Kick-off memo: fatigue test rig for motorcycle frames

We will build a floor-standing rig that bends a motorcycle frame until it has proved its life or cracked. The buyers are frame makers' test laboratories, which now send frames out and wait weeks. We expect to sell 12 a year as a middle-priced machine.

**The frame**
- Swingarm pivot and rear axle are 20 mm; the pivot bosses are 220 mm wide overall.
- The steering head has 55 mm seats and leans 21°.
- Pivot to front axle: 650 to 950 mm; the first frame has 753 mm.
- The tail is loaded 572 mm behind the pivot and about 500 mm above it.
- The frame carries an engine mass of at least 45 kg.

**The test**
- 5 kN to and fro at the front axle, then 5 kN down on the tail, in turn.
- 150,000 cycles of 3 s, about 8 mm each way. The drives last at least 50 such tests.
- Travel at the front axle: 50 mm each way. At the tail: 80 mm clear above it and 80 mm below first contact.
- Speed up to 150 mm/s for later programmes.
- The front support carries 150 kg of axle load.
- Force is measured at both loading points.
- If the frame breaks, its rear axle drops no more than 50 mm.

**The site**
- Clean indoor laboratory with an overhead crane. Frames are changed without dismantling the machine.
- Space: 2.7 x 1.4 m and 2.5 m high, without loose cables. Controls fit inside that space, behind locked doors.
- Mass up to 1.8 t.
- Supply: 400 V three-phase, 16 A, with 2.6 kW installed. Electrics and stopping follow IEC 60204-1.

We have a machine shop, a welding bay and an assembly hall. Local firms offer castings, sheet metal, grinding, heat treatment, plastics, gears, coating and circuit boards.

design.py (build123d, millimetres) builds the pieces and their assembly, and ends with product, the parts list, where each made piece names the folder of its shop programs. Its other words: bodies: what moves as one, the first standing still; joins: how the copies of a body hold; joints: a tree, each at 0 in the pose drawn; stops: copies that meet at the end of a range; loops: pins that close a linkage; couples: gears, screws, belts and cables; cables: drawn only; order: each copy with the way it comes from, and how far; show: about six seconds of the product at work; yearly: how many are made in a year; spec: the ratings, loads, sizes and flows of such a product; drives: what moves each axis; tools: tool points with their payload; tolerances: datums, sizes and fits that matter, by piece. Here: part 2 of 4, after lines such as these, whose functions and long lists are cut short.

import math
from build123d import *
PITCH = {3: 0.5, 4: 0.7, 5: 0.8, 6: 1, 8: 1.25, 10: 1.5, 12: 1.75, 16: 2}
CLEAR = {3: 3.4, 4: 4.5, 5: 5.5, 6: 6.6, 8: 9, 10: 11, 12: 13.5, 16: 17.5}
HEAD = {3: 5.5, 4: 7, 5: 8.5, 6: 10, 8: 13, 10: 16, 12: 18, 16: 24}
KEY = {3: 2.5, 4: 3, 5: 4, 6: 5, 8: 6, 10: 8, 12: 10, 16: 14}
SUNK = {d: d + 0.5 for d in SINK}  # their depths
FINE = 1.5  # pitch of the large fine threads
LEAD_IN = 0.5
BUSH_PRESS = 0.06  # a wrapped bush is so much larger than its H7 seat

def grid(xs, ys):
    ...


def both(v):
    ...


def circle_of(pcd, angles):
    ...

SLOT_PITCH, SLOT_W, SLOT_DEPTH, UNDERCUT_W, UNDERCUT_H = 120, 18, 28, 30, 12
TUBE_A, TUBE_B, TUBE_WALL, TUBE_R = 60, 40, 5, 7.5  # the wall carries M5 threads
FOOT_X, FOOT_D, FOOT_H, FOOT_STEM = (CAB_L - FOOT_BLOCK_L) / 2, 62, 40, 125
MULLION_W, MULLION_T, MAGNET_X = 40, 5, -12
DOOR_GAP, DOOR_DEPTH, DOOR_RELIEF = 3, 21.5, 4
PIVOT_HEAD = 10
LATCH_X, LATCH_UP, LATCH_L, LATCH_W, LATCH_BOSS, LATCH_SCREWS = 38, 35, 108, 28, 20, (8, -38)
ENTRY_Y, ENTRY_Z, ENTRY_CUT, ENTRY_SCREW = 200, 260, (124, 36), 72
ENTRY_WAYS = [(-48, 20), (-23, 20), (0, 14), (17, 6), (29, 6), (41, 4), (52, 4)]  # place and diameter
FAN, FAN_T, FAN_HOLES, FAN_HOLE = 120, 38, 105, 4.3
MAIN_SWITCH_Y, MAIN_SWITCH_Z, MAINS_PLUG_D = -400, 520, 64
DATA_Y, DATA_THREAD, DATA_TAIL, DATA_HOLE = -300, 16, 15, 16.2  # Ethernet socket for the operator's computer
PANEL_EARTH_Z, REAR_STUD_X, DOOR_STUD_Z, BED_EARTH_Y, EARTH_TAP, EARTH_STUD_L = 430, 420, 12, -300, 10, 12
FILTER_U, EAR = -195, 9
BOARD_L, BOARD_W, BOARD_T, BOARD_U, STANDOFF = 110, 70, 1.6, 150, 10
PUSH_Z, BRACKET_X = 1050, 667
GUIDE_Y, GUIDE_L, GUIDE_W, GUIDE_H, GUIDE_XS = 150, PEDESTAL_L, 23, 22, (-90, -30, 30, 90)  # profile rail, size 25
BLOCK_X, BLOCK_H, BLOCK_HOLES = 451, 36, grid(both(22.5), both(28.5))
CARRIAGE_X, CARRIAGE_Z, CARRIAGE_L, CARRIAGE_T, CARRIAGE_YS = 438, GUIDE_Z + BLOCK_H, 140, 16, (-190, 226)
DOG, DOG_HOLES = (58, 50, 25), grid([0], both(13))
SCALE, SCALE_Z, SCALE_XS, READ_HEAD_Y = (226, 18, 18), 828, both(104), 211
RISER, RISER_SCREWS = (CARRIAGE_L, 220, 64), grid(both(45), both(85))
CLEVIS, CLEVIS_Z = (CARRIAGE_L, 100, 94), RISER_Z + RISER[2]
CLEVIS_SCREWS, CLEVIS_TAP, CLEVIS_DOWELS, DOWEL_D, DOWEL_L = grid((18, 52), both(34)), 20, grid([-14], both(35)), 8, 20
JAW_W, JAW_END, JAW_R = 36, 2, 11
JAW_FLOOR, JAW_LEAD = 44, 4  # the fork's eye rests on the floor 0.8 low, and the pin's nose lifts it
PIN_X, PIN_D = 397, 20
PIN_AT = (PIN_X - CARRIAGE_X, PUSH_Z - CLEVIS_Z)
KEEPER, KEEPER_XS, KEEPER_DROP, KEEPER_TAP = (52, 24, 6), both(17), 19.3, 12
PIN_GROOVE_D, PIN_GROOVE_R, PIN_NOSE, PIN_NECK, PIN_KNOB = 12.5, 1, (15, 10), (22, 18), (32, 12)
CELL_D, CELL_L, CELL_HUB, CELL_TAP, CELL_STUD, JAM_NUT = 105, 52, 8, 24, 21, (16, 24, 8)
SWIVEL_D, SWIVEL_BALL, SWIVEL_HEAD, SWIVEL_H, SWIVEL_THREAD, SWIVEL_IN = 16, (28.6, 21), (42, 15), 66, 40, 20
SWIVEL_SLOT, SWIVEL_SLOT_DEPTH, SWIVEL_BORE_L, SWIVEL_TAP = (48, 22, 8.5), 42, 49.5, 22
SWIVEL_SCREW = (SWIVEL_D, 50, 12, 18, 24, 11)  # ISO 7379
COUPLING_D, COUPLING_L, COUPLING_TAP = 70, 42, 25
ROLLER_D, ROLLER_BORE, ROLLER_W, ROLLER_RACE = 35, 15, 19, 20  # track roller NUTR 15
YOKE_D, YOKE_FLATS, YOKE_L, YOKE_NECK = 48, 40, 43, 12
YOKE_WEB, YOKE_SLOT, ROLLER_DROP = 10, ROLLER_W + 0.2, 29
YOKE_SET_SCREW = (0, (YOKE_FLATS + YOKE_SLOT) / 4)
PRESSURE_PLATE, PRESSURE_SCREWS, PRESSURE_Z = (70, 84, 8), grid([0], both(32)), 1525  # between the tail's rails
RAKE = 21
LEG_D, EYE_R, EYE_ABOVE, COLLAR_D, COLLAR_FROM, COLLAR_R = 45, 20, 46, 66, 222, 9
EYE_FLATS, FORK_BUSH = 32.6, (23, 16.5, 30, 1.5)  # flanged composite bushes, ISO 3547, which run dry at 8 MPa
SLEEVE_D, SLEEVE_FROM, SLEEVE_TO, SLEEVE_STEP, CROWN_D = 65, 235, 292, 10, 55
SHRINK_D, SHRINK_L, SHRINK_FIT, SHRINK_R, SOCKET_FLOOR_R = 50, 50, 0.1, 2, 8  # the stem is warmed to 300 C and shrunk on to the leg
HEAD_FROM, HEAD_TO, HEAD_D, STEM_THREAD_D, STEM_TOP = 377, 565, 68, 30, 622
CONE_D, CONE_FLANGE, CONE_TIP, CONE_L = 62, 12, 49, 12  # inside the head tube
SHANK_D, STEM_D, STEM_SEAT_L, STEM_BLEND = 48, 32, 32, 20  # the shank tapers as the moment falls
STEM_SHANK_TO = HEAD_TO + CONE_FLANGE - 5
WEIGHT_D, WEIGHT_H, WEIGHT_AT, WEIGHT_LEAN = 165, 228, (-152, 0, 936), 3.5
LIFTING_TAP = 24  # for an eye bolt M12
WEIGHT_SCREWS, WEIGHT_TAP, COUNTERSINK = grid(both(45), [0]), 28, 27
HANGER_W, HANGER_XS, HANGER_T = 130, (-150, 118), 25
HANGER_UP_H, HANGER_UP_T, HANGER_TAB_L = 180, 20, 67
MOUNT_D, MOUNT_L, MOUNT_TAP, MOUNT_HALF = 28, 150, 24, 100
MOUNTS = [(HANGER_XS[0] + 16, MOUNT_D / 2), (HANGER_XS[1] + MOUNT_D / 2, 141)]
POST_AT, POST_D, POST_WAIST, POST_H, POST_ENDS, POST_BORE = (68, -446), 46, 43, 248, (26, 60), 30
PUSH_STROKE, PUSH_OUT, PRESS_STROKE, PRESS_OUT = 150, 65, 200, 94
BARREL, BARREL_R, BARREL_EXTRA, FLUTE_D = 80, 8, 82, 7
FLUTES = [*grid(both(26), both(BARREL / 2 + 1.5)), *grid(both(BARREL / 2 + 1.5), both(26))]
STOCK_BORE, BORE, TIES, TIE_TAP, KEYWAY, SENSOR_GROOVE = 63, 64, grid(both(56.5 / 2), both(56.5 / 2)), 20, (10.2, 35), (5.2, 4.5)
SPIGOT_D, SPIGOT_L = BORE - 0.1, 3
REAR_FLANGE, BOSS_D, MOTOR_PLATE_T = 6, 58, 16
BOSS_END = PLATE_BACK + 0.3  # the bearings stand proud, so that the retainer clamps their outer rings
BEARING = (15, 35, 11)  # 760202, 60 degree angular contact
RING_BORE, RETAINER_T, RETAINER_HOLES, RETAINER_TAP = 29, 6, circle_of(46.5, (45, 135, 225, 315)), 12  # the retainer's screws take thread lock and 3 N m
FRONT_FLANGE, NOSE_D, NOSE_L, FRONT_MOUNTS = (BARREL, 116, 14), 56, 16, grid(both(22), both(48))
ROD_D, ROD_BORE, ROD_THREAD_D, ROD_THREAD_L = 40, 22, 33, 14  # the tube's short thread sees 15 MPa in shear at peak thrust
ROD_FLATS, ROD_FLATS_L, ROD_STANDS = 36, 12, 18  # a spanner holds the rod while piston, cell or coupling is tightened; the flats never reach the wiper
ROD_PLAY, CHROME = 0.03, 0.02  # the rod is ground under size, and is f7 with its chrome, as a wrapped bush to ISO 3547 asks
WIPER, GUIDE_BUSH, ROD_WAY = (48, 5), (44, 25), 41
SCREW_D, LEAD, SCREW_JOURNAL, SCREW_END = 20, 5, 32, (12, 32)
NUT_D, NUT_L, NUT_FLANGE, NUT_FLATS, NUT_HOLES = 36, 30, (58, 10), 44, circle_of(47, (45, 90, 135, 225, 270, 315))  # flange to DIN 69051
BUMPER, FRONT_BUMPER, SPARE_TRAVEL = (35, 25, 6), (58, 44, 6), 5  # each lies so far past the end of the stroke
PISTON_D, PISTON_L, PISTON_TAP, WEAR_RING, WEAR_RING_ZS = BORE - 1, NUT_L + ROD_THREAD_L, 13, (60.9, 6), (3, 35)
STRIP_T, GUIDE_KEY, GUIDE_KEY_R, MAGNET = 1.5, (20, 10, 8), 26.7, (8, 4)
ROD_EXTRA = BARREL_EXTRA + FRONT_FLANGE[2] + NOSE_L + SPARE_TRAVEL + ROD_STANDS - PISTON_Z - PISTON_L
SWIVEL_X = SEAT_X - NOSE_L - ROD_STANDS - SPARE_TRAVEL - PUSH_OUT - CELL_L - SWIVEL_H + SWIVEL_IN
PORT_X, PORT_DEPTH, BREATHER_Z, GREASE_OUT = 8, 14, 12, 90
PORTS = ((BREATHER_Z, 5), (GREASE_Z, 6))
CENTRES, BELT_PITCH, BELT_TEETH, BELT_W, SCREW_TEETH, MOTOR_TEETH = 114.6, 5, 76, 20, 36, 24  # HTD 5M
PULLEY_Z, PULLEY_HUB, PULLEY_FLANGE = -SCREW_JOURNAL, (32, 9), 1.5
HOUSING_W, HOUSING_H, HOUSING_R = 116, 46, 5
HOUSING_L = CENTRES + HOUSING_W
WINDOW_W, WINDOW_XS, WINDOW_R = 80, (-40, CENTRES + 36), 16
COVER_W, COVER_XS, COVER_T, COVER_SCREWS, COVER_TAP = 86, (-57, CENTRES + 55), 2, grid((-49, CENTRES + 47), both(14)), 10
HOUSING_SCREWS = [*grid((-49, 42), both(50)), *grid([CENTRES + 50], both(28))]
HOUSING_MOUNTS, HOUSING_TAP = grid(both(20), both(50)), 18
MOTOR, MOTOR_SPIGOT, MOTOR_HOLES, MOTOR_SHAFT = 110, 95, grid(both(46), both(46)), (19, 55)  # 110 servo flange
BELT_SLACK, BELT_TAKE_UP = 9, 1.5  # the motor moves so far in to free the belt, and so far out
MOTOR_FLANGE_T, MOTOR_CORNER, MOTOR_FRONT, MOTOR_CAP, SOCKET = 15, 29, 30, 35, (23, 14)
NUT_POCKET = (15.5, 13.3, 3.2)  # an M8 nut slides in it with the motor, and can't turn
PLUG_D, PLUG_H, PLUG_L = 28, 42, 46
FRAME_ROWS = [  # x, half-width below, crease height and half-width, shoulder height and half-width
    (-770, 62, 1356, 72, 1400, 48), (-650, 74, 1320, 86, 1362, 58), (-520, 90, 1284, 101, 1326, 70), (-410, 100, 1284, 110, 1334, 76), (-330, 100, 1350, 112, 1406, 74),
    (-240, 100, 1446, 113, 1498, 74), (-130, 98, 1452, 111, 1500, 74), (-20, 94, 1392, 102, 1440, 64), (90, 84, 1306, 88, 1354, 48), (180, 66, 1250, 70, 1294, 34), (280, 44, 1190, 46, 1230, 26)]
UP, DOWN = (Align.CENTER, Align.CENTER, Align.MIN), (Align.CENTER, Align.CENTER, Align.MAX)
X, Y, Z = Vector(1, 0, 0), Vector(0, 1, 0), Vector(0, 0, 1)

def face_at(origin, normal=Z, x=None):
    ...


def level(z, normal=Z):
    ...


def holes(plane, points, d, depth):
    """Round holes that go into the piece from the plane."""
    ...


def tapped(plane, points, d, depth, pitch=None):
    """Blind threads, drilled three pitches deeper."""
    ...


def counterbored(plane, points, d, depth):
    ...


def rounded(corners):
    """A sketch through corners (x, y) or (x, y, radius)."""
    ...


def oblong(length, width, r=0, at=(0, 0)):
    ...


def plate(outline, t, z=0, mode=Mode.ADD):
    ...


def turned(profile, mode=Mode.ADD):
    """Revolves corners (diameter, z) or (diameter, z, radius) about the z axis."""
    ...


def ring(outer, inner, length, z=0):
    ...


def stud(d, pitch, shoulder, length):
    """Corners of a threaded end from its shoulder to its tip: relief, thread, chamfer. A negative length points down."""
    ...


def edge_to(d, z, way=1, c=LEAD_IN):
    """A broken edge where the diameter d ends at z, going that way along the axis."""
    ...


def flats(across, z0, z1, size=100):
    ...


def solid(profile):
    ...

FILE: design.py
def make_stop_dog():
    with BuildPart() as dog:
        plate(oblong(*DOG[:2], 2), DOG[2])
        holes(level(DOG[2]), DOG_HOLES, CLEAR[8], DOG[2])
    return dog.part


def make_riser():
    top = level(RISER[2])
    with BuildPart() as riser:
        plate(oblong(*RISER[:2], 4), RISER[2])
        counterbored(top, RISER_SCREWS, 12, RISER[2])
        tapped(top, CLEVIS_SCREWS, 10, CLEVIS_TAP)
        holes(top, CLEVIS_DOWELS, DOWEL_D, DOWEL_L / 2 + 2)
    return riser.part


KEEPER_SCREWS = [(PIN_AT[0] + x, PIN_AT[1] - KEEPER_DROP) for x in KEEPER_XS]
SWIVEL_AT = [(SWIVEL_X - CARRIAGE_X, 0)]


def make_clevis():
    length, width, height = CLEVIS
    far, jaw = face_at((0, width / 2, 0), Y), oblong(2 * (JAW_END + length / 2), JAW_W, JAW_R, (-length / 2, 0))
    with BuildPart() as clevis:
        Box(length, width, height, align=UP)
        plate(jaw, height, JAW_FLOOR, Mode.SUBTRACT)
        extrude(Pos(0, 0, height - JAW_LEAD) * jaw, amount=JAW_LEAD, taper=-45, mode=Mode.SUBTRACT)
        holes(far, [(PIN_AT[0], -PIN_AT[1])], PIN_D, width)
        tapped(far, [(x, -z) for x, z in KEEPER_SCREWS], 6, KEEPER_TAP)
        extrude(face_at((length / 2, 0, PIN_AT[1]), X) * oblong(*SWIVEL_SLOT), amount=-SWIVEL_SLOT_DEPTH, mode=Mode.SUBTRACT)
        holes(level(height), SWIVEL_AT, SWIVEL_D, SWIVEL_BORE_L)
        tapped(level(height - SWIVEL_BORE_L), SWIVEL_AT, SWIVEL_SCREW[2], SWIVEL_TAP)
        counterbored(level(height), CLEVIS_SCREWS, 10, height)
        holes(level(DOWEL_L / 2 + 2), CLEVIS_DOWELS, DOWEL_D, DOWEL_L / 2 + 2)
    return clevis.part


PIN_GROOVE = (CLEVIS[1], CLEVIS[1] + KEEPER[2] + 0.3)
PIN_FIT, PIN_KNOB_Z = PIN_D - 0.04, PIN_GROOVE[1] + PIN_NECK[1]
FORK_PIN = [(PIN_NOSE[0], 0), (PIN_FIT, PIN_NOSE[1]), (PIN_FIT, PIN_GROOVE[0]), *[(PIN_GROOVE_D, z, PIN_GROOVE_R) for z in PIN_GROOVE], (PIN_NECK[0], PIN_GROOVE[1]), (PIN_NECK[0], PIN_KNOB_Z, 2),
            *edge_to(PIN_KNOB[0], PIN_KNOB_Z, -1, 1)[::-1], *edge_to(PIN_KNOB[0], PIN_KNOB_Z + PIN_KNOB[1], 1, 1)]


def make_fork_pin():
    with BuildPart() as pin:
        turned(solid(FORK_PIN))
    return pin.part


def make_keeper():
    with BuildPart() as keeper:
        plate(oblong(*KEEPER[:2], 3), KEEPER[2])
        holes(level(KEEPER[2]), grid(KEEPER_XS, [0]), CLEAR[6], KEEPER[2])
    return keeper.part


ROD_COUPLING = [*edge_to(COUPLING_D, 0, -1, 2)[::-1], *edge_to(COUPLING_D, COUPLING_L, 1, 2), *stud(16, 2, COUPLING_L, CELL_STUD)]
TOMMY = (8, 12, 30)  # hole for a hook spanner: diameter, depth, height


def make_rod_coupling():
    with BuildPart() as coupling:
        turned(solid(ROD_COUPLING))
        tapped(level(0, -Z), [(0, 0)], 16, COUPLING_TAP)
        holes(face_at((-COUPLING_D / 2, 0, TOMMY[2]), -X), [(0, 0)], *TOMMY[:2])
    return coupling.part


ROLLER_FORK = [*stud(16, 2, 0, -CELL_STUD - YOKE_NECK)[::-1], *edge_to(YOKE_D, 0, -1, 1)[::-1], *edge_to(YOKE_D, YOKE_L, 1, 1)]


def make_roller_fork():
    """A jam nut on its stud locks it with the roller's axis across the bed."""
    with BuildPart() as fork:
        turned(solid(ROLLER_FORK))
        flats(YOKE_FLATS, 0, YOKE_L)
        plate(oblong(2 * YOKE_D, YOKE_SLOT), YOKE_L, YOKE_WEB, Mode.SUBTRACT)
        holes(face_at((0, YOKE_FLATS / 2, ROLLER_DROP), Y), [(0, 0)], ROLLER_BORE, YOKE_FLATS)
        holes(level(YOKE_L), [YOKE_SET_SCREW], 5, YOKE_L - ROLLER_DROP)
    return fork.part


ROLLER_PIN = [*edge_to(ROLLER_BORE, -YOKE_FLATS / 2, -1, 1)[::-1], *edge_to(ROLLER_BORE, YOKE_FLATS / 2, 1, 1)]


def make_roller_pin():
    with BuildPart() as pin:
        turned(solid(ROLLER_PIN))
    return pin.part


def make_pressure_plate():
    with BuildPart() as pad:
        plate(oblong(*PRESSURE_PLATE[:2], 6), PRESSURE_PLATE[2])
        holes(level(PRESSURE_PLATE[2]), PRESSURE_SCREWS, CLEAR[6], PRESSURE_PLATE[2])
    return pad.part


# ================================================================ dummy fork and engine dummy
EYE_BELOW, LEG_TOP, SHRINK_PIN = LEG_D / 2, SLEEVE_FROM + SHRINK_L, SHRINK_D + SHRINK_FIT
FORK_LEG = [(LEG_D, -EYE_BELOW, EYE_R), (LEG_D, COLLAR_FROM, COLLAR_R), *edge_to(COLLAR_D, COLLAR_FROM, -1, 1)[::-1], *edge_to(COLLAR_D, SLEEVE_FROM, 1, 1),
            (SHRINK_PIN, SLEEVE_FROM, SHRINK_R), (SHRINK_PIN, LEG_TOP - 3), (SHRINK_D - 2, LEG_TOP)]


def make_fork_leg():
    with BuildPart() as leg:
        turned(solid(FORK_LEG))
        flats(EYE_FLATS, -EYE_BELOW, EYE_ABOVE)
        holes(face_at((0, LEG_D / 2, 0), Y), [(0, 0)], FORK_BUSH[0], LEG_D)
    return leg.part


CONE_SLOPE = (CROWN_D - CONE_TIP) / CONE_L
STEM_FIT, SHRINK_DEPTH, SHRINK_MOUTH = STEM_D - 0.04, SHRINK_L + SOCKET_FLOOR_R, SHRINK_R + LEAD_IN
FORK_STEM = [*edge_to(SLEEVE_D, SLEEVE_FROM, -1)[::-1], (SLEEVE_D, SLEEVE_TO), (CROWN_D, SLEEVE_TO + SLEEVE_STEP, STEM_BLEND), (CROWN_D, HEAD_FROM),
             (SHANK_D, HEAD_FROM + (CROWN_D - SHANK_D) / CONE_SLOPE, STEM_BLEND), (STEM_FIT, STEM_SHANK_TO - STEM_SEAT_L, STEM_BLEND), (STEM_FIT, STEM_SHANK_TO),
             *stud(STEM_THREAD_D, FINE, STEM_SHANK_TO, STEM_TOP - STEM_SHANK_TO)]
STEM_SOCKET = [(SHRINK_D + 2 * SHRINK_MOUTH, SLEEVE_FROM), (SHRINK_D, SLEEVE_FROM + SHRINK_MOUTH), (SHRINK_D, SLEEVE_FROM + SHRINK_DEPTH, SOCKET_FLOOR_R)]


def make_fork_stem():
    """Socket, lower cone and shank in one piece; z counts from the pin, as on the leg."""
    with BuildPart() as stem:
        turned([(0, SLEEVE_FROM + SHRINK_DEPTH), *STEM_SOCKET[::-1], *FORK_STEM, (0, STEM_TOP)])
    return stem.part


STEERING_CONE = [*edge_to(CONE_D, -CONE_FLANGE, -1, 1)[::-1], (CONE_D, -1), (CROWN_D + CONE_SLOPE, -1), (CONE_TIP, CONE_L)]


def make_steering_cone():
    """The stem nut bears on its whole face from 33 outward."""
    with BuildPart() as cone:
        turned([(STEM_D + 2 * LEAD_IN, -CONE_FLANGE), *STEERING_CONE, (STEM_D, CONE_L), (STEM_D, LEAD_IN - CONE_FLANGE)])
    return cone.part


WEIGHT = [*edge_to(WEIGHT_D, 0, -1, 2)[::-1], *edge_to(WEIGHT_D, WEIGHT_H, 1, 2)]


def make_weight():
    with BuildPart() as weight:
        turned(solid(WEIGHT))
        tapped(level(0, -Z), WEIGHT_SCREWS, 12, WEIGHT_TAP)
        tapped(level(WEIGHT_H), [(0, 0)], 12, LIFTING_TAP)
    return weight.part


def make_hanger_floor():
    """Drawn underside up."""
    with BuildPart() as floor:
        plate(oblong(HANGER_XS[1] - HANGER_XS[0], HANGER_W, 0, (sum(HANGER_XS) / 2, 0)), HANGER_T)
        with Locations(*[(x, y, HANGER_T) for x, y in WEIGHT_SCREWS]):
            CounterSinkHole(CLEAR[12] / 2, COUNTERSINK / 2, counter_sink_angle=90)
    return floor.part


def make_hanger_upright():
    with BuildPart() as upright:
        plate(oblong(HANGER_UP_H, HANGER_W), HANGER_UP_T)
    return upright.part


def make_hanger_tab():
    with BuildPart() as tab:
        plate(oblong(HANGER_TAB_L, HANGER_W), HANGER_T)
    return tab.part


HANGER_BAR = [*edge_to(MOUNT_D, -MOUNT_L / 2, -1)[::-1], *edge_to(MOUNT_D, MOUNT_L / 2)]


def make_hanger_bar():
    with BuildPart() as bar:
        turned(solid(HANGER_BAR))
        for s in (-1, 1):
            tapped(level(s * MOUNT_L / 2, Z * s), [(0, 0)], 10, MOUNT_TAP)
    return bar.part


SPARE_POST = [*edge_to(POST_D, 0, -1, 1)[::-1], (POST_D, POST_ENDS[0]), (POST_WAIST, POST_ENDS[0] + 4), (POST_WAIST, POST_H - POST_ENDS[1] - 4), (POST_D, POST_H - POST_ENDS[1]), *edge_to(POST_D, POST_H, 1, 1)]


def make_spare_post():
    with BuildPart() as post:
        turned([(POST_BORE, 0), *SPARE_POST, (POST_BORE, POST_H)])
    return post.part


# ================================================================ electric cylinder
def barrel_section():
    """The tube as it is sold."""
    with BuildSketch() as sketch:
        RectangleRounded(BARREL, BARREL, BARREL_R)
        Circle(STOCK_BORE / 2, mode=Mode.SUBTRACT)
        with Locations(*FLUTES):
            Circle(FLUTE_D / 2, mode=Mode.SUBTRACT)
        for y in both(BARREL / 2):
            add(oblong(SENSOR_GROOVE[0], 2 * SENSOR_GROOVE[1], 0.5, (0, y)), mode=Mode.SUBTRACT)
        with Locations(*TIES):
            Circle((8 - PITCH[8]) / 2, mode=Mode.SUBTRACT)
    return sketch.sketch


def barrel(stroke):
    length = stroke + BARREL_EXTRA
    with BuildPart() as part:
        plate(barrel_section(), length)
        for z in (TIE_TAP, length):
            holes(level(z), TIES, 8, TIE_TAP)
        holes(level(length), [(0, 0)], BORE, length)
        plate(oblong(KEYWAY[1], KEYWAY[0], 0, (-KEYWAY[1] / 2, 0)), length, mode=Mode.SUBTRACT)
        for z, d in PORTS:
            holes(face_at((PORT_X, -BARREL / 2, z), -Y), [(0, 0)], d, PORT_DEPTH)
    return part.part


def make_push_barrel():
    return barrel(PUSH_STROKE)


def make_press_barrel():
    return barrel(PRESS_STROKE)


ROD_FIT = ROD_D - ROD_PLAY - 2 * CHROME


def rod_profile(stroke):
    return [*stud(ROD_THREAD_D, FINE, 0, -ROD_THREAD_L)[::-1], *edge_to(ROD_FIT, 0, -1)[::-1], *edge_to(ROD_FIT, stroke + ROD_EXTRA, 1, 1), *stud(16, 2, stroke + ROD_EXTRA, CELL_STUD)]


def rod_bore_depth(stroke):
    return stroke + ROD_THREAD_L + SPARE_TRAVEL


def rod(stroke):
    with BuildPart() as part:
        turned(solid(rod_profile(stroke)))
        flats(ROD_FLATS, stroke + ROD_EXTRA - ROD_FLATS_L, stroke + ROD_EXTRA)
        holes(level(-ROD_THREAD_L, -Z), [(0, 0)], ROD_BORE, rod_bore_depth(stroke))
    return part.part


def make_push_rod():
    return rod(PUSH_STROKE)


def make_press_rod():
    return rod(PRESS_STROKE)


PISTON = [*edge_to(PISTON_D, 0, -1)[::-1], *[c for z in WEAR_RING_ZS for c in ((PISTON_D, z), (WEAR_RING[0], z), (WEAR_RING[0], z + WEAR_RING[1]), (PISTON_D, z + WEAR_RING[1]))], *edge_to(PISTON_D, PISTON_L)]
PISTON_BORE = [(NUT_D + 1, 0), (NUT_D, LEAD_IN), (NUT_D, NUT_L), (ROD_THREAD_D, NUT_L), (ROD_THREAD_D, PISTON_L)]


def key_outline(play=0):
    with BuildSketch() as sketch:
        SlotOverall(GUIDE_KEY[0] - play, GUIDE_KEY[1] - play)
    return sketch.sketch


def make_piston():
    with BuildPart() as piston:
        turned([*PISTON, *PISTON_BORE[::-1]])
        tapped(level(0, -Z), NUT_HOLES, 6, PISTON_TAP)
        extrude(face_at((-GUIDE_KEY_R, 0, PISTON_L / 2), -X, Z) * key_outline(), amount=GUIDE_KEY[2], mode=Mode.SUBTRACT)
        holes(face_at((0, -PISTON_D / 2, PISTON_L / 2), -Y), [(0, 0)], MAGNET[0] + 0.1, MAGNET[1] + LEAD_IN)
    return piston.part


KEY_PLAY = 0.1


def make_guide_key():
    with BuildPart() as key:
        plate(key_outline(KEY_PLAY), GUIDE_KEY[2])
    return key.part


BOSS_FIT = BOSS_D - 0.04


def make_rear_cap():
    with BuildPart() as cap:
        plate(oblong(BARREL, BARREL, BARREL_R), REAR_FLANGE, -REAR_FLANGE)
        turned(solid([*edge_to(BOSS_FIT, BOSS_END, -1)[::-1], (BOSS_FIT, -REAR_FLANGE), (SPIGOT_D, -REAR_FLANGE), *edge_to(SPIGOT_D, SPIGOT_L)]))
        turned(solid([(BEARING[1] + 1, BOSS_END), (BEARING[1], BOSS_END + LEAD_IN), (BEARING[1], 0), (RING_BORE, 0), (RING_BORE, SPIGOT_L)]), Mode.SUBTRACT)
        holes(Plane.XY, TIES, CLEAR[8], REAR_FLANGE)
        tapped(level(BOSS_END, -Z), RETAINER_HOLES, 5, RETAINER_TAP)
    return cap.part


RETAINER = [*edge_to(BOSS_D - 2, 0, -1)[::-1], *edge_to(BOSS_D - 2, RETAINER_T)]


def make_bearing_retainer():
    with BuildPart() as retainer:
        turned([(RING_BORE, 0), *RETAINER, (RING_BORE, RETAINER_T)])
        holes(level(RETAINER_T), RETAINER_HOLES, CLEAR[5], RETAINER_T)
    return retainer.part


NOSE_FIT, NOSE_END = NOSE_D - 0.05, FRONT_FLANGE[2] + NOSE_L
BUSH_Z = NOSE_END - WIPER[1] - GUIDE_BUSH[1]


def make_front_cap():
    t = FRONT_FLANGE[2]
    with BuildPart() as cap:
        plate(oblong(*FRONT_FLANGE[:2], BARREL_R), t)
        turned(solid([*edge_to(SPIGOT_D, -SPIGOT_L, -1)[::-1], (SPIGOT_D, 0), (NOSE_FIT, 0), *edge_to(NOSE_FIT, NOSE_END)]))
        turned(solid([(ROD_WAY, -SPIGOT_L), (ROD_WAY, BUSH_Z), (GUIDE_BUSH[0], BUSH_Z), (GUIDE_BUSH[0], NOSE_END - WIPER[1]), (WIPER[0], NOSE_END - WIPER[1]),
                      (WIPER[0], NOSE_END - LEAD_IN), (WIPER[0] + 1, NOSE_END)]), Mode.SUBTRACT)
        counterbored(level(t), TIES, 8, t)
        holes(level(t), FRONT_MOUNTS, 10, t)
    return cap.part


def housing_outline():
    return oblong(HOUSING_L, HOUSING_W, HOUSING_R, (CENTRES / 2, 0))


MOTOR_SCREWS = [(CENTRES + x, y) for x, y in MOTOR_HOLES]
MOTOR_WAY, MOTOR_TRAVEL, SLOT_SHIFT = MOTOR_SPIGOT + 0.2, BELT_SLACK + BELT_TAKE_UP, (BELT_TAKE_UP - BELT_SLACK) / 2
MOTOR_SLOTS = [(x + SLOT_SHIFT, y) for x, y in MOTOR_SCREWS]


def make_motor_plate():
    """Drawn with the belt's side up. The slots let the motor move to free and to tighten the belt."""
    top = level(MOTOR_PLATE_T)
    with BuildPart() as part:
        plate(housing_outline(), MOTOR_PLATE_T)
        holes(top, [(0, 0)], BOSS_D, MOTOR_PLATE_T)
        counterbored(top, TIES, 8, MOTOR_PLATE_T)
        holes(top, HOUSING_SCREWS, 6, MOTOR_PLATE_T)
        for places, width in (([(CENTRES + SLOT_SHIFT, 0)], MOTOR_WAY), (MOTOR_SLOTS, CLEAR[8])):
            with BuildSketch(top):
                with Locations(*places):
                    SlotCenterToCenter(MOTOR_TRAVEL, width)
            extrude(amount=-MOTOR_PLATE_T, mode=Mode.SUBTRACT)
        for place in MOTOR_SLOTS:
            plate(oblong(NUT_POCKET[0] + MOTOR_TRAVEL, *NUT_POCKET[1:], place), SUNK[8], MOTOR_PLATE_T - SUNK[8], Mode.SUBTRACT)
    return part.part


def window_outline():
    return oblong(WINDOW_XS[1] - WINDOW_XS[0], WINDOW_W, WINDOW_R, (sum(WINDOW_XS) / 2, 0))


def make_belt_housing():
    """An open frame, drawn with its back on z = 0."""
    back = level(0, -Z)
    with BuildPart() as housing:
        plate(housing_outline(), HOUSING_H)
        plate(window_outline(), HOUSING_H, mode=Mode.SUBTRACT)
        counterbored(back, HOUSING_SCREWS, 6, HOUSING_H)
        tapped(back, HOUSING_MOUNTS, 8, HOUSING_TAP)
        tapped(back, COVER_SCREWS, 5, COVER_TAP)
    return housing.part


def make_belt_cover():
    with BuildPart() as cover:
        plate(oblong(COVER_XS[1] - COVER_XS[0], COVER_W, 4, (sum(COVER_XS) / 2, 0)), COVER_T)
        holes(level(COVER_T), COVER_SCREWS, CLEAR[5], COVER_T)
    return cover.part


# ================================================================ bought: fasteners
def hexagon(across, height, z=0, mode=Mode.ADD):
    with BuildSketch() as sketch:
        RegularPolygon(across / 2, 6, major_radius=False)
    plate(sketch.sketch, height, z, mode)


def shank(d, length):
    return [(0, -length), (d - 1.2, -length), (d, 0.6 - length), (d, 0)]


def make_cap_screw(d, length):
    with BuildPart() as screw:
        turned([*shank(d, length), (HEAD[d], 0), *edge_to(HEAD[d], d, 1, d / 10), (0, d)])
        hexagon(KEY[d], d, 0.45 * d, Mode.SUBTRACT)
    return screw.part


def make_button_screw(d, length):
    with BuildPart() as screw:
        turned([*shank(d, length), (1.8 * d, 0), (1.8 * d, 0.1 * d), (1.45 * d, 0.36 * d), (0.8 * d, 0.55 * d), (0, 0.55 * d)])
        hexagon(0.6 * d, d, 0.2 * d, Mode.SUBTRACT)
    return screw.part


def make_countersunk_screw(d, length):
    with BuildPart() as screw:
        turned([*shank(d, length)[:3], (d, -0.62 * d), (2.24 * d, 0), (0, 0)])
        hexagon(d / 1.5, d, -0.4 * d, Mode.SUBTRACT)
    return screw.part


def make_hexagon_bolt(d, length, across, height):
    with BuildPart() as bolt:
        turned([*shank(d, length), (0, 0)])
        hexagon(across, height)
    return bolt.part


def make_set_screw(d, length):
    with BuildPart() as screw:
        turned([*shank(d, length), (0, 0)])
        hexagon(d / 2, d, -0.45 * d, Mode.SUBTRACT)
    return screw.part


def make_shoulder_screw(d, length, thread, thread_length, head, height):
    """The shoulder's end is on z = 0, the thread below it."""
    with BuildPart() as screw:
        turned([*shank(thread, thread_length), *edge_to(d - 0.03, 0, -1, 0.3)[::-1], (d - 0.03, length), (head, length), *edge_to(head, length + height), (0, length + height)])
        hexagon(d / 2, height, length + 0.4 * height, Mode.SUBTRACT)
    return screw.part


def make_earth_stud():
    """Its head lies flush in the sheet's far face, on z = 0."""
    with BuildPart() as pin:
        turned(solid([(5, 0), *edge_to(5, EARTH_STUD_L, 1, 0.6)]))
    return pin.part


def make_nut(d, across, height):
    with BuildPart() as nut:
        hexagon(across, height)
        turned([(d, 0), (across, 0), (1.16 * across, height / 10), (1.16 * across, 0.9 * height), (across, height), (d, height)], Mode.INTERSECT)
    return nut.part


def make_locking_nut(d, across, height):
    """The collar holds a nylon ring, so that the cycling load doesn't loosen it."""
    with BuildPart() as nut:
        add(make_nut(d, across, height))
        turned([(d, height), (0.94 * across, height), (0.8 * across, height + 0.3 * d), (d, height + 0.3 * d)])
    return nut.part


def make_slotted_nut(d, outer, height):
    with BuildPart() as nut:
        ring(outer, d, height)
        with PolarLocations(outer / 2, 4):
            Box(4, 5, height, align=UP, mode=Mode.SUBTRACT)
    return nut.part


def make_ring(outer, inner, length):
    with BuildPart() as part:
        ring(outer, inner, length)
    return part.part


def make_disc(d, length):
    with BuildPart() as disc:
        turned(solid([*edge_to(d, 0, -1)[::-1], *edge_to(d, length)]))
    return disc.part


def make_stud_body(d, length, thread, stud_length):
    """A round body on z = 0 with a threaded stud below it."""
    with BuildPart() as part:
        turned([*shank(thread, stud_length), (d, 0), *edge_to(d, length, 1, 1), (0, length)])
    return part.part


def make_t_nut():
    with BuildPart() as nut:
        Box(28, 28, 10, align=DOWN)
        Box(28, SLOT_W - 0.3, 10, align=UP)
        holes(level(10), [(0, 0)], 16, 20)
    return nut.part


def make_parallel_key(width, length):
    """Lies along z, its height along x."""
    with BuildPart() as key:
        with BuildSketch(Plane.YZ):
            SlotOverall(length, width, rotation=90)
        extrude(amount=width)
    return key.part


# ================================================================ bought: cabinet fittings and electrics
def make_levelling_foot():
    with BuildPart() as foot:
        turned(solid([(FOOT_D, 0), (FOOT_D, 6), (FOOT_D - 4, 7), (FOOT_D - 6, 13), (30, 28), (16, 30), *edge_to(16, FOOT_H + FOOT_STEM, 1, 1)]))
        hexagon(24, 12, FOOT_H - 12)
    return foot.part


def make_tube_plug():
    # Its ribs are drawn as one band, pressed to 0.08 over the bore
    w, h, r = TUBE_A - 2 * TUBE_WALL + 0.08, TUBE_B - 2 * TUBE_WALL + 0.08, TUBE_R - TUBE_WALL + 0.04
    with BuildPart() as plug:
        plate(oblong(TUBE_A, TUBE_B, TUBE_R), 3)
        plate(oblong(w, h, r) - oblong(w - 6, h - 6, 1), 14, -14)
    return plug.part


def make_door_pivot():
    with BuildPart() as screw:
        turned([*shank(5, 8), (6, 0), (6, 5), (PIVOT_HEAD, 5), *edge_to(PIVOT_HEAD, 9.5), (0, 9.5)])
        hexagon(3, 3, 6.5, Mode.SUBTRACT)
    return screw.part


LATCH_T, CAM_T, CAM_PLAY = 7, 3, 0.6
CAM_Z = -DOOR_DEPTH - MULLION_T - CAM_PLAY

def make_latch_housing():
    with BuildPart() as housing:
        plate(oblong(LATCH_W, LATCH_L, 12, (0, -LATCH_UP)), LATCH_T)
        chamfer(housing.edges().group_by(Axis.Z)[-1], 2)
        Cylinder(LATCH_BOSS / 2, -CAM_Z - 0.2, align=DOWN)
        holes(level(LATCH_T), [(0, 0)], 10.1, 40)
        holes(level(5.5), grid([0], [y - LATCH_UP for y in LATCH_SCREWS]), 4, 5.5)
        with Locations((0, -76, LATCH_T)):
            Cylinder(7, 2, align=UP)
            Box(1.5, 8, 2, align=UP, mode=Mode.SUBTRACT)
    return housing.part


def make_latch_handle():
    with BuildPart() as handle:
        plate(oblong(17, 74, 8, (0, -28)), 7, LATCH_T + 0.1)
        fillet(handle.edges().group_by(Axis.Z)[-1], 2.5)
        with Locations((0, 0, CAM_Z)):
            Cylinder(5, LATCH_T + 0.1 - CAM_Z, align=UP)
            Box(7, 7, CAM_T, align=DOWN)
        holes(level(CAM_Z - CAM_T, -Z), [(0, 0)], 5, 12)
    return handle.part


def make_latch_cam():
    with BuildPart() as cam:
        plate(oblong(42, 18, 6, (-11, 0)) - oblong(7, 7), CAM_T)
    return cam.part


def make_operator(crown):
    """The front part of a 22 mm control; crown is its outline above the bezel."""
    with BuildPart() as head:
        turned(solid([(22, -16), (22, 0), (30, 0), (30, 7), *crown]))
    return head.part


def make_stop_button():
    return make_operator([(20, 8), (20, 16), (31, 17), (31, 23), (24, 27), (10, 29)])


def make_start_button():
    return make_operator([(28, 10), (24, 10), (23, 12), (12, 13)])


def make_key_switch():
    with BuildPart() as switch:
        add(make_operator([(27, 12), (18, 12), (18, 14)]))
        with Locations((0, 0, 14)):
            Box(2, 9, 8, align=DOWN, mode=Mode.SUBTRACT)
    return switch.part


def make_main_switch_knob():
    with BuildPart() as knob:
        add(make_operator([(30, 12)]))
        plate(oblong(48, 48, 4), 5)
        plate(oblong(44, 10, 4), 14, 12)
    return knob.part


def make_contact_block(width=30, height=42, depth=44):
    """Screws on to an operator from behind the panel, whose back is z = 0."""
    with BuildPart() as block:
        Cylinder(14.5, 12, align=DOWN)
        plate(oblong(width, height, 2), depth - 12, -depth)
        holes(Plane.XY, [(0, 0)], 22, 17)
        holes(level(-depth, -Z), grid(both(width / 4), both(height / 3)), 6, 4)
    return block.part


def make_mains_plug():
    """IEC 60309, with its cord grip on z = 0."""
    with BuildPart() as plug:
        turned(solid([(24, 0), (32, 24), (52, 40), (56, 95), (MAINS_PLUG_D, 97), (MAINS_PLUG_D, 104), (56, 104), (56, 140)]))
        holes(level(140), [(0, 0)], 50, 34)
    return plug.part


def make_data_socket():
    """M12, D-coded, IEC 61076-2-101; the flange's seat is on z = 0."""
    with BuildPart() as socket:
        turned(solid([(DATA_THREAD, -DATA_TAIL), (DATA_THREAD, 0), (20, 0), (20, 4), (15, 4), (15, 12)]))
        holes(level(12), [(0, 0)], 12, 8)
    return socket.part


def make_cable_entry():
    with BuildPart() as entry:
        plate(oblong(160, 56, 8), 14)
        for x, d in ENTRY_WAYS:
            holes(level(14), [(x, 0)], d, 14)
        holes(level(10), grid(both(ENTRY_SCREW), [0]), 4, 10)
    return entry.part


def make_fan():
    with BuildPart() as fan:
        plate(oblong(FAN, FAN, 6), FAN_T)
        holes(level(FAN_T), [(0, 0)], FAN - 5, FAN_T - 3)
        with BuildSketch():
            Circle(FAN / 2 - 2.5)
            Circle(24, mode=Mode.SUBTRACT)
            Rectangle(FAN, 5, mode=Mode.SUBTRACT)
            Rectangle(5, FAN, mode=Mode.SUBTRACT)
        extrude(amount=3, mode=Mode.SUBTRACT)
        Cylinder(24, FAN_T - 3, align=UP)
        with PolarLocations(38, 7), Locations(Location((0, 0, FAN_T / 2), (40, 0, 0))):
            Box(34, 30, 1.5)
        holes(level(FAN_T), grid(both(FAN_HOLES / 2), both(FAN_HOLES / 2)), FAN_HOLE, FAN_T)
    return fan.part


def make_panel_unit(size, fins=0, sockets=0):
    """A unit on a backplate with a screw ear above and below."""
    w, h, d = size
    with BuildPart() as unit:
        plate(oblong(w, h + 4 * EAR, 2), 2)
        Box(w, h, d, align=UP)
        holes(level(2), grid([0], both(h / 2 + EAR)), CLEAR[4], 2)
        if fins:
            with Locations((-w / 4 if sockets else 0, 0, d)), GridLocations(6, 0, fins, 1):
                Box(3, h, 0.6 * d, align=DOWN, mode=Mode.SUBTRACT)
        if sockets:
            with Locations((w / 4, 0, d)), GridLocations(0, h / (sockets + 0.5), 1, sockets):
                Box(w / 4, h / (sockets + 2), 8, align=UP)
    return unit.part


def make_din_rail(length, screws):
    """Top-hat rail 35 x 7.5, EN 60715."""
    half = [(13.5, 0), (13.5, 6.5), (17.5, 6.5), (17.5, 7.5), (12.5, 7.5), (12.5, 1)]
    with BuildPart() as rail:
        extrude(Plane.YZ * rounded([*half, *[(-y, z) for y, z in half[::-1]]]), amount=length / 2, both=True)
        holes(level(1), grid(screws, [0]), CLEAR[4], 1)
    return rail.part


def make_din_unit(w, h, d, pitch=18):
    """A unit that clips behind the lips of a top-hat rail, with a row of screw terminals above and below."""
    side = [(16.9, 4), (h / 2, 4), (h / 2, 0.75 * d), (0.28 * h, 0.75 * d), (0.28 * h, d)]
    hook = [(17.55, 7.5), (17.55, 6.5), (16.9, 6.5)]
    with BuildPart() as unit:
        extrude(Plane.YZ * rounded([*hook, *side, *[(-y, z) for y, z in [*hook, *side][::-1]]]), amount=w / 2, both=True)
        count = max(int(w // pitch), 1)
        holes(level(0.75 * d), grid([(k - (count - 1) / 2) * pitch for k in range(count)], both(0.39 * h)), 5, 5)
        with Locations((0, 0, d)):
            Box(0.7 * w, 0.15 * h, 4, align=UP)
    return unit.part


def make_standoff():
    with BuildPart() as standoff:
        hexagon(5.5, STANDOFF)
        turned([*shank(3, 6), (0, 0)])
        holes(level(STANDOFF), [(0, 0)], 3, 7)
    return standoff.part


# ================================================================ bought: guides, sensors and drive parts
def guide_section(play=0):
    w, waist, h = GUIDE_W / 2 + play, 8.5 + play, GUIDE_H
    half = [(w, -play), (w, 0.45 * h), (waist, 0.58 * h), (waist, 0.68 * h), (w, 0.8 * h), (w, h - 1 + play), (w - 1, h + play)]
    return Plane.YZ * rounded([*half, *[(-y, z) for y, z in half[::-1]]])


def make_guide_rail():
    with BuildPart() as rail:
        extrude(guide_section(), amount=GUIDE_L / 2, both=True)
        holes(level(GUIDE_H), grid(GUIDE_XS, [0]), 7, GUIDE_H)
        holes(level(GUIDE_H), grid(GUIDE_XS, [0]), 11, 9)
    return rail.part


def make_guide_block():
    with BuildPart() as block:
        with Locations((0, 0, BLOCK_H)):
            Box(58, 48, 30.5, align=DOWN)
            Box(58, 70, 14, align=DOWN)
        with Locations((0, 0, 5.5)):
            Box(84, 46.5, 29, align=UP)
        with Locations(face_at((-42, 0, 29), -X)):  # grease nipple
            Cylinder(3.5, 9, align=UP)
        extrude(guide_section(0.15), amount=50, both=True, mode=Mode.SUBTRACT)
        holes(level(BLOCK_H), BLOCK_HOLES, 8, 14)
    return block.part


def make_flanged_bush(bore, outer, length, flange, t):
    """The flange's seat is on z = 0, the body below it."""
    bore, outer = bore + 0.02, outer + BUSH_PRESS
    with BuildPart() as bush:
        turned([(bore, t - length), *edge_to(outer, t - length, -1)[::-1], (outer, 0), (flange, 0), (flange, t), (bore, t, t)])
    return bush.part


def make_linear_scale():
    with BuildPart() as scale_body:
        plate(oblong(*SCALE[:2], 1), SCALE[2])
        counterbored(level(SCALE[2]), grid(SCALE_XS, [0]), 4, SCALE[2])
    return scale_body.part


def make_read_head():
    with BuildPart() as head:
        Box(38, 16, CARRIAGE_Z - SCALE_Z - SCALE[1] / 2 - 1, align=DOWN)
        holes(Plane.XY, grid(both(12), [0]), 4, 12)
    return head.part


def make_load_cell():
    """Shear web on its tension base; the hub is at z = 0, the socket toward -y."""
    with BuildPart() as cell:
        turned(solid([(34, 0), (34, CELL_HUB), *edge_to(CELL_D, CELL_HUB, -1, 1.5)[::-1], (CELL_D, 33), (CELL_D - 2, 34), (CELL_D, 35), *edge_to(CELL_D, CELL_L - 3, 1, 1.5), (36, CELL_L - 3), (34, CELL_L)]))
        ring_of_bolts = circle_of(88.9, [22.5 + 45 * k for k in range(8)])
        holes(level(CELL_HUB, -Z), ring_of_bolts, 11, 2)
        holes(level(CELL_HUB, -Z), ring_of_bolts, 5, 5)
        with Locations(face_at((0, -CELL_D / 2 + 2, 21), -Y)):
            Cylinder(8, 22, align=UP)
        for z in (CELL_TAP, CELL_L):
            holes(level(z), [(0, 0)], 16, CELL_TAP)
    return cell.part


def make_rod_end():
    """The ball's middle is the origin, its bore lies along y, and the shank points down."""
    (d, width), ball = SWIVEL_HEAD, SWIVEL_BALL[0]
    with BuildPart() as body:
        Cylinder(d / 2, width, rotation=(90, 0, 0))
        fillet(body.edges().filter_by(GeomType.CIRCLE), 2)
        turned(solid([(SWIVEL_D - 3, -SWIVEL_H), (SWIVEL_D, 2 - SWIVEL_H), (SWIVEL_D, SWIVEL_THREAD - SWIVEL_H), (SWIVEL_D + 2, -d / 2 - 2), (SWIVEL_D + 2, -(d + ball) / 4)]))
        Sphere(ball / 2 + 0.03, mode=Mode.SUBTRACT)
    return body.part


def make_rod_end_ball():
    d, width = SWIVEL_BALL
    with BuildPart() as ball:
        Sphere(d / 2, rotation=(90, 0, 0))
        Box(2 * d, width, 2 * d, mode=Mode.INTERSECT)
        holes(face_at((0, width / 2, 0), Y), [(0, 0)], SWIVEL_D, width)
    return ball.part


def make_roller_inner():
    """The inner ring with its two side plates."""
    w = ROLLER_W / 2
    half = [(ROLLER_BORE, w), (ROLLER_RACE + 6, w), (ROLLER_RACE + 6, w - 2), (ROLLER_RACE, w - 2)]
    with BuildPart() as inner:
        turned([*half, *[(d, -z) for d, z in half[::-1]]])
    return inner.part


def make_roller_outer():
    """The outer ring with its rollers."""
    w = ROLLER_W / 2
    half = [(ROLLER_RACE + 0.1, w - 2.1), (ROLLER_RACE + 6.4, w - 2.1), (ROLLER_RACE + 6.4, w - 0.5), (ROLLER_D, w - 0.5, 1)]
    with BuildPart() as outer:
        turned([*half, *[(d, -z, *r) for d, z, *r in half[::-1]]])
    return outer.part


def screw_length(stroke):
    return stroke + BARREL_EXTRA - 18


def keyway(width, length, floor, z):
    with Locations((floor, 0, z)):
        add(make_parallel_key(width, length), mode=Mode.SUBTRACT)


SCREW_KEY, MOTOR_KEY = (4, 22, 3.5, -48), (6, 22, 6, -47)  # width, length, floor's radius, middle; DIN 6885


def make_ball_screw(stroke):
    end = -SCREW_JOURNAL - SCREW_END[1]
    with BuildPart() as screw:
        turned(solid([*edge_to(SCREW_END[0], end, -1)[::-1], (SCREW_END[0], -SCREW_JOURNAL), (BEARING[0], -SCREW_JOURNAL), (BEARING[0], 0), (SCREW_D, 0), *edge_to(SCREW_D, screw_length(stroke), 1, 1)]))
        keyway(*SCREW_KEY)
    return screw.part


def make_ball_nut():
    """The flange's seat is on z = 0."""
    d, t = NUT_FLANGE
    with BuildPart() as nut:
        turned([(SCREW_D + 0.4, -t), (d, -t), (d, 0), (NUT_D - 0.02, 0), *edge_to(NUT_D - 0.02, NUT_L - LEAD_IN), (SCREW_D + 0.4, NUT_L - LEAD_IN)])
        plate(oblong(NUT_FLATS, d), NUT_L + t, -t, Mode.INTERSECT)
        holes(Plane.XY, NUT_HOLES, CLEAR[6], t)
        holes(face_at((PORT_X, -d / 2, -t / 2), -Y), [(0, 0)], 3, d / 2)  # grease way
    return nut.part


def make_bearing_inner():
    return make_ring(23, BEARING[0], BEARING[2])


def make_bearing_outer():
    """The outer ring with its balls and seals."""
    with BuildPart() as outer:
        ring(BEARING[1], 27.5, BEARING[2])
        ring(27.5, 23.1, BEARING[2] - 1, 0.5)
    return outer.part


def pitch_radius(teeth):
    return teeth * BELT_PITCH / (2 * math.pi)


BELT_LAND, BELT_BACK = 0.57, 1.17
BELT_LEAN = math.asin((pitch_radius(SCREW_TEETH) - pitch_radius(MOTOR_TEETH)) / CENTRES)
BELT_RUN = CENTRES * math.cos(BELT_LEAN)
BELT_Z = PULLEY_Z - PULLEY_HUB[1] - PULLEY_FLANGE - (BELT_W + 1) / 2


def on_belt(s, h):
    """The point s along the belt from the top of the screw's pulley, and h outside the pitch line."""
    r1, r2, a = pitch_radius(SCREW_TEETH), pitch_radius(MOTOR_TEETH), BELT_LEAN
    wrap = r2 * (math.pi - 2 * a)
    if s < BELT_RUN:
        return (r1 + h) * math.sin(a) + s * math.cos(a), (r1 + h) * math.cos(a) - s * math.sin(a)
    if s < BELT_RUN + wrap:
        t = math.pi / 2 - a - (s - BELT_RUN) / r2
        return CENTRES + (r2 + h) * math.cos(t), (r2 + h) * math.sin(t)
    s -= BELT_RUN + wrap
    if s < BELT_RUN:
        return CENTRES + (r2 + h) * math.sin(a) - s * math.cos(a), -(r2 + h) * math.cos(a) - s * math.sin(a)
    t = a - math.pi / 2 - (s - BELT_RUN) / r1
    return (r1 + h) * math.cos(t), (r1 + h) * math.sin(t)


def make_belt():
    tooth = [(-1.6, 0), (-1.2, 1.3), (-0.5, 1.9), (0.5, 1.9), (1.2, 1.3), (1.6, 0)]
    r1, r2 = [pitch_radius(n) + BELT_BACK for n in (SCREW_TEETH, MOTOR_TEETH)]
    a, b = on_belt(0, BELT_BACK), on_belt(BELT_RUN, BELT_BACK)
    with BuildPart() as belt:
        with BuildSketch():
            with BuildLine():
                Line(a, b)
                ThreePointArc(b, (CENTRES + r2, 0), (b[0], -b[1]))
                Line((b[0], -b[1]), (a[0], -a[1]))
                ThreePointArc((a[0], -a[1]), (-r1, 0), a)
            make_face()
            Polygon(*[on_belt((k + 0.5) * BELT_PITCH + u, -BELT_LAND - depth) for k in range(BELT_TEETH) for u, depth in tooth][::-1], align=None, mode=Mode.SUBTRACT)
        extrude(amount=BELT_W / 2, both=True)
    return belt.part


def pulley(teeth, bore, key, first, flanged=True):
    """The hub's end is on z = 0, the teeth below it; first is the angle of one groove."""
    tip, face, top = pitch_radius(teeth) - BELT_LAND - 0.05, BELT_W + 1, -PULLEY_HUB[1]
    with BuildPart() as part:
        with BuildSketch(Plane.XY.offset(top - PULLEY_FLANGE - face)):
            Circle(tip)
            with PolarLocations(tip, teeth, math.degrees(first)):
                Polygon((0.3, 1.8), (-1.4, 1.45), (-2.1, 0.7), (-2.1, -0.7), (-1.4, -1.45), (0.3, -1.8), align=None, mode=Mode.SUBTRACT)
        extrude(amount=face)
        with Locations((0, 0, top), (0, 0, top - PULLEY_FLANGE - face)):
            Cylinder(tip + (3 if flanged else -2.2), PULLEY_FLANGE, align=DOWN)
        Cylinder(PULLEY_HUB[0] / 2, PULLEY_HUB[1], align=DOWN)
        holes(Plane.XY, [(0, 0)], bore, 40)
        Box(key[2] + key[0] + 0.2, key[0], 40, align=(Align.MIN, Align.CENTER, Align.MAX), mode=Mode.SUBTRACT)
        holes(face_at((0, PULLEY_HUB[0] / 2, top / 2), Y), [(0, 0)], 5, PULLEY_HUB[0] / 2)
    return part.part


def make_screw_pulley():
    return pulley(SCREW_TEETH, SCREW_END[0], SCREW_KEY, math.pi / 2 - BELT_LEAN + BELT_PITCH / 2 / pitch_radius(SCREW_TEETH), flanged=False)


def make_motor_pulley():
    return pulley(MOTOR_TEETH, MOTOR_SHAFT[0], MOTOR_KEY, math.pi / 2 - BELT_LEAN - (BELT_PITCH / 2 - BELT_RUN) % BELT_PITCH / pitch_radius(MOTOR_TEETH))


def motor_section():
    a, b = MOTOR / 2, MOTOR / 2 - MOTOR_CORNER
    return rounded([(x, y, 5) for x, y in ((a, -b), (a, b), (b, a), (-b, a), (-a, b), (-a, -b), (-b, -a), (b, -a))])


def make_motor_flange():
    """The front end shield with its bearing; the motor's face is z = 0."""
    with BuildPart() as flange:
        plate(oblong(MOTOR, MOTOR, 6), MOTOR_FLANGE_T)
        plate(motor_section(), MOTOR_FRONT)
        Cylinder(MOTOR_SPIGOT / 2, 5, align=DOWN)
        holes(level(MOTOR_FRONT), [(0, 0)], 25.1, MOTOR_FRONT + 5)
        holes(level(MOTOR_FLANGE_T), MOTOR_HOLES, CLEAR[8], MOTOR_FLANGE_T)
    return flange.part


def make_motor_stator(length, sockets, brake=False):
    """Case, winding and rear end shield; the sockets point along x."""
    end = length - MOTOR_CAP
    with BuildPart() as case:
        plate(motor_section(), end - MOTOR_FRONT, MOTOR_FRONT)
        for z in sockets:
            with Locations(face_at((MOTOR / 2, 0, z), X)):
                Box(30, 30, 4)
                Cylinder(SOCKET[0] / 2, SOCKET[1], align=UP)
        with Locations(*[(0, y, 90) for y in both(MOTOR / 2)]):  # rating plates
            Box(36, 1, 42)
        holes(level(140), [(0, 0)], 62, 140 - MOTOR_FRONT)
        holes(level(end), [(0, 0)], 15.1, end - 140)
        if brake:
            holes(level(end - 20), [(0, 0)], 84, 45)
    return case.part


def make_motor_rotor(length):
    d, reach = MOTOR_SHAFT
    with BuildPart() as rotor:
        turned(solid([*edge_to(d, -reach, -1)[::-1], (d, -5), (25, -5), (25, MOTOR_FRONT + 0.1), (34, MOTOR_FRONT + 0.1), (34, 42), (60, 42), (60, 128), (24, 128), (24, 139.9), (15, 139.9),
                      (15, length - MOTOR_CAP - 1), (9, length - MOTOR_CAP - 1), (8, length - MOTOR_CAP + 12)]))
        keyway(*MOTOR_KEY[:3], MOTOR_KEY[3] + REAR_FLANGE)
    return rotor.part


def make_encoder():
    with BuildPart() as encoder:
        turned([(9.4, 0), (52, 0), (52, 3), (46, 3), (46, 24), (14, 24), (8, 20), (0, 20), (0, 13), (9.4, 13)])
    return encoder.part


def make_encoder_cap():
    with BuildPart() as cap:
        turned([(82, 0), (90, 0), (88, MOTOR_CAP - 5), (78, MOTOR_CAP), (0, MOTOR_CAP), (0, MOTOR_CAP - 3), (76, MOTOR_CAP - 3), (82, MOTOR_CAP - 7)])
    return cap.part


def make_motor_plug():
    """An angle plug: its nut screws on along z, and the cable leaves along x."""
    r = PLUG_D / 2
    with BuildPart() as plug:
        turned(solid([(PLUG_D, 0), (PLUG_D, 18), (PLUG_D - 4, 20), (PLUG_D - 4, PLUG_H)]))
        tail = [(-r - 2, 0), (-r - 2, r, 8), (PLUG_L - 14, r), (PLUG_L, r - 3), (PLUG_L, 0)]
        revolve(Pos(0, 0, PLUG_H) * (Plane.XZ * rounded(tail)), Axis((0, 0, PLUG_H), X))
        holes(level(SOCKET[1] - 2), [(0, 0)], SOCKET[0], SOCKET[1] - 2)
    return plug.part


def make_limit_switch():
    with BuildPart() as switch:
        plate(oblong(SENSOR_GROOVE[0], 6, 0.6), 30)
    return switch.part


# ================================================================ the specimen, drawn where it stands
def at(origin, z=Z, x=None):
    return face_at(origin, z, x).location


FORK_AXIS = Vector(-math.sin(math.radians(RAKE)), 0, math.cos(math.radians(RAKE)))
FORK = at((PIN_X, 0, PUSH_Z), FORK_AXIS, Y.cross(FORK_AXIS))
HANGER = Location(WEIGHT_AT, (0, WEIGHT_LEAN, 0))


def spot(place, x=0, y=0, z=0):
    return (place * Pos(x, y, z)).position


ENGINE_MOUNTS = [(p.X, p.Z) for p in [spot(HANGER, x, 0, z) for x, z in MOUNTS]]


def sideways(outline, y0, y1, mode=Mode.ADD):
    """Extrudes an outline of the side view from y0 to y1."""
    extrude(Plane.XZ.offset(-y1) * outline, amount=y1 - y0, dir=-Y, mode=mode)


def disc(x, z, d):
    with BuildSketch() as sketch:
        with Locations((x, z)):
            Circle(d / 2)
    return sketch.sketch


def bar(a, b, width):
    with BuildSketch() as sketch:
        SlotCenterPoint(((a[0] + b[0]) / 2, (a[1] + b[1]) / 2), b, width)
    return sketch.sketch


def spar_layer(outline, outside, inside):
    """What lies within an outline of the side view, from so far outside a spar's face to so far inside it."""
    sections = []
    for x, low, crease, wide, shoulder, top in FRAME_ROWS:
        skin = [(low, 880), (wide, crease), (top, shoulder), (top - 6, 1640)]
        sections.append(Plane.YZ.offset(x) * rounded([*[(y + outside, z) for y, z in skin], *[(y - inside, z) for y, z in skin[::-1]]]))
    with BuildPart() as layer:
        loft(sections)
        sideways(outline, 0, 150, Mode.INTERSECT)
    return layer.part
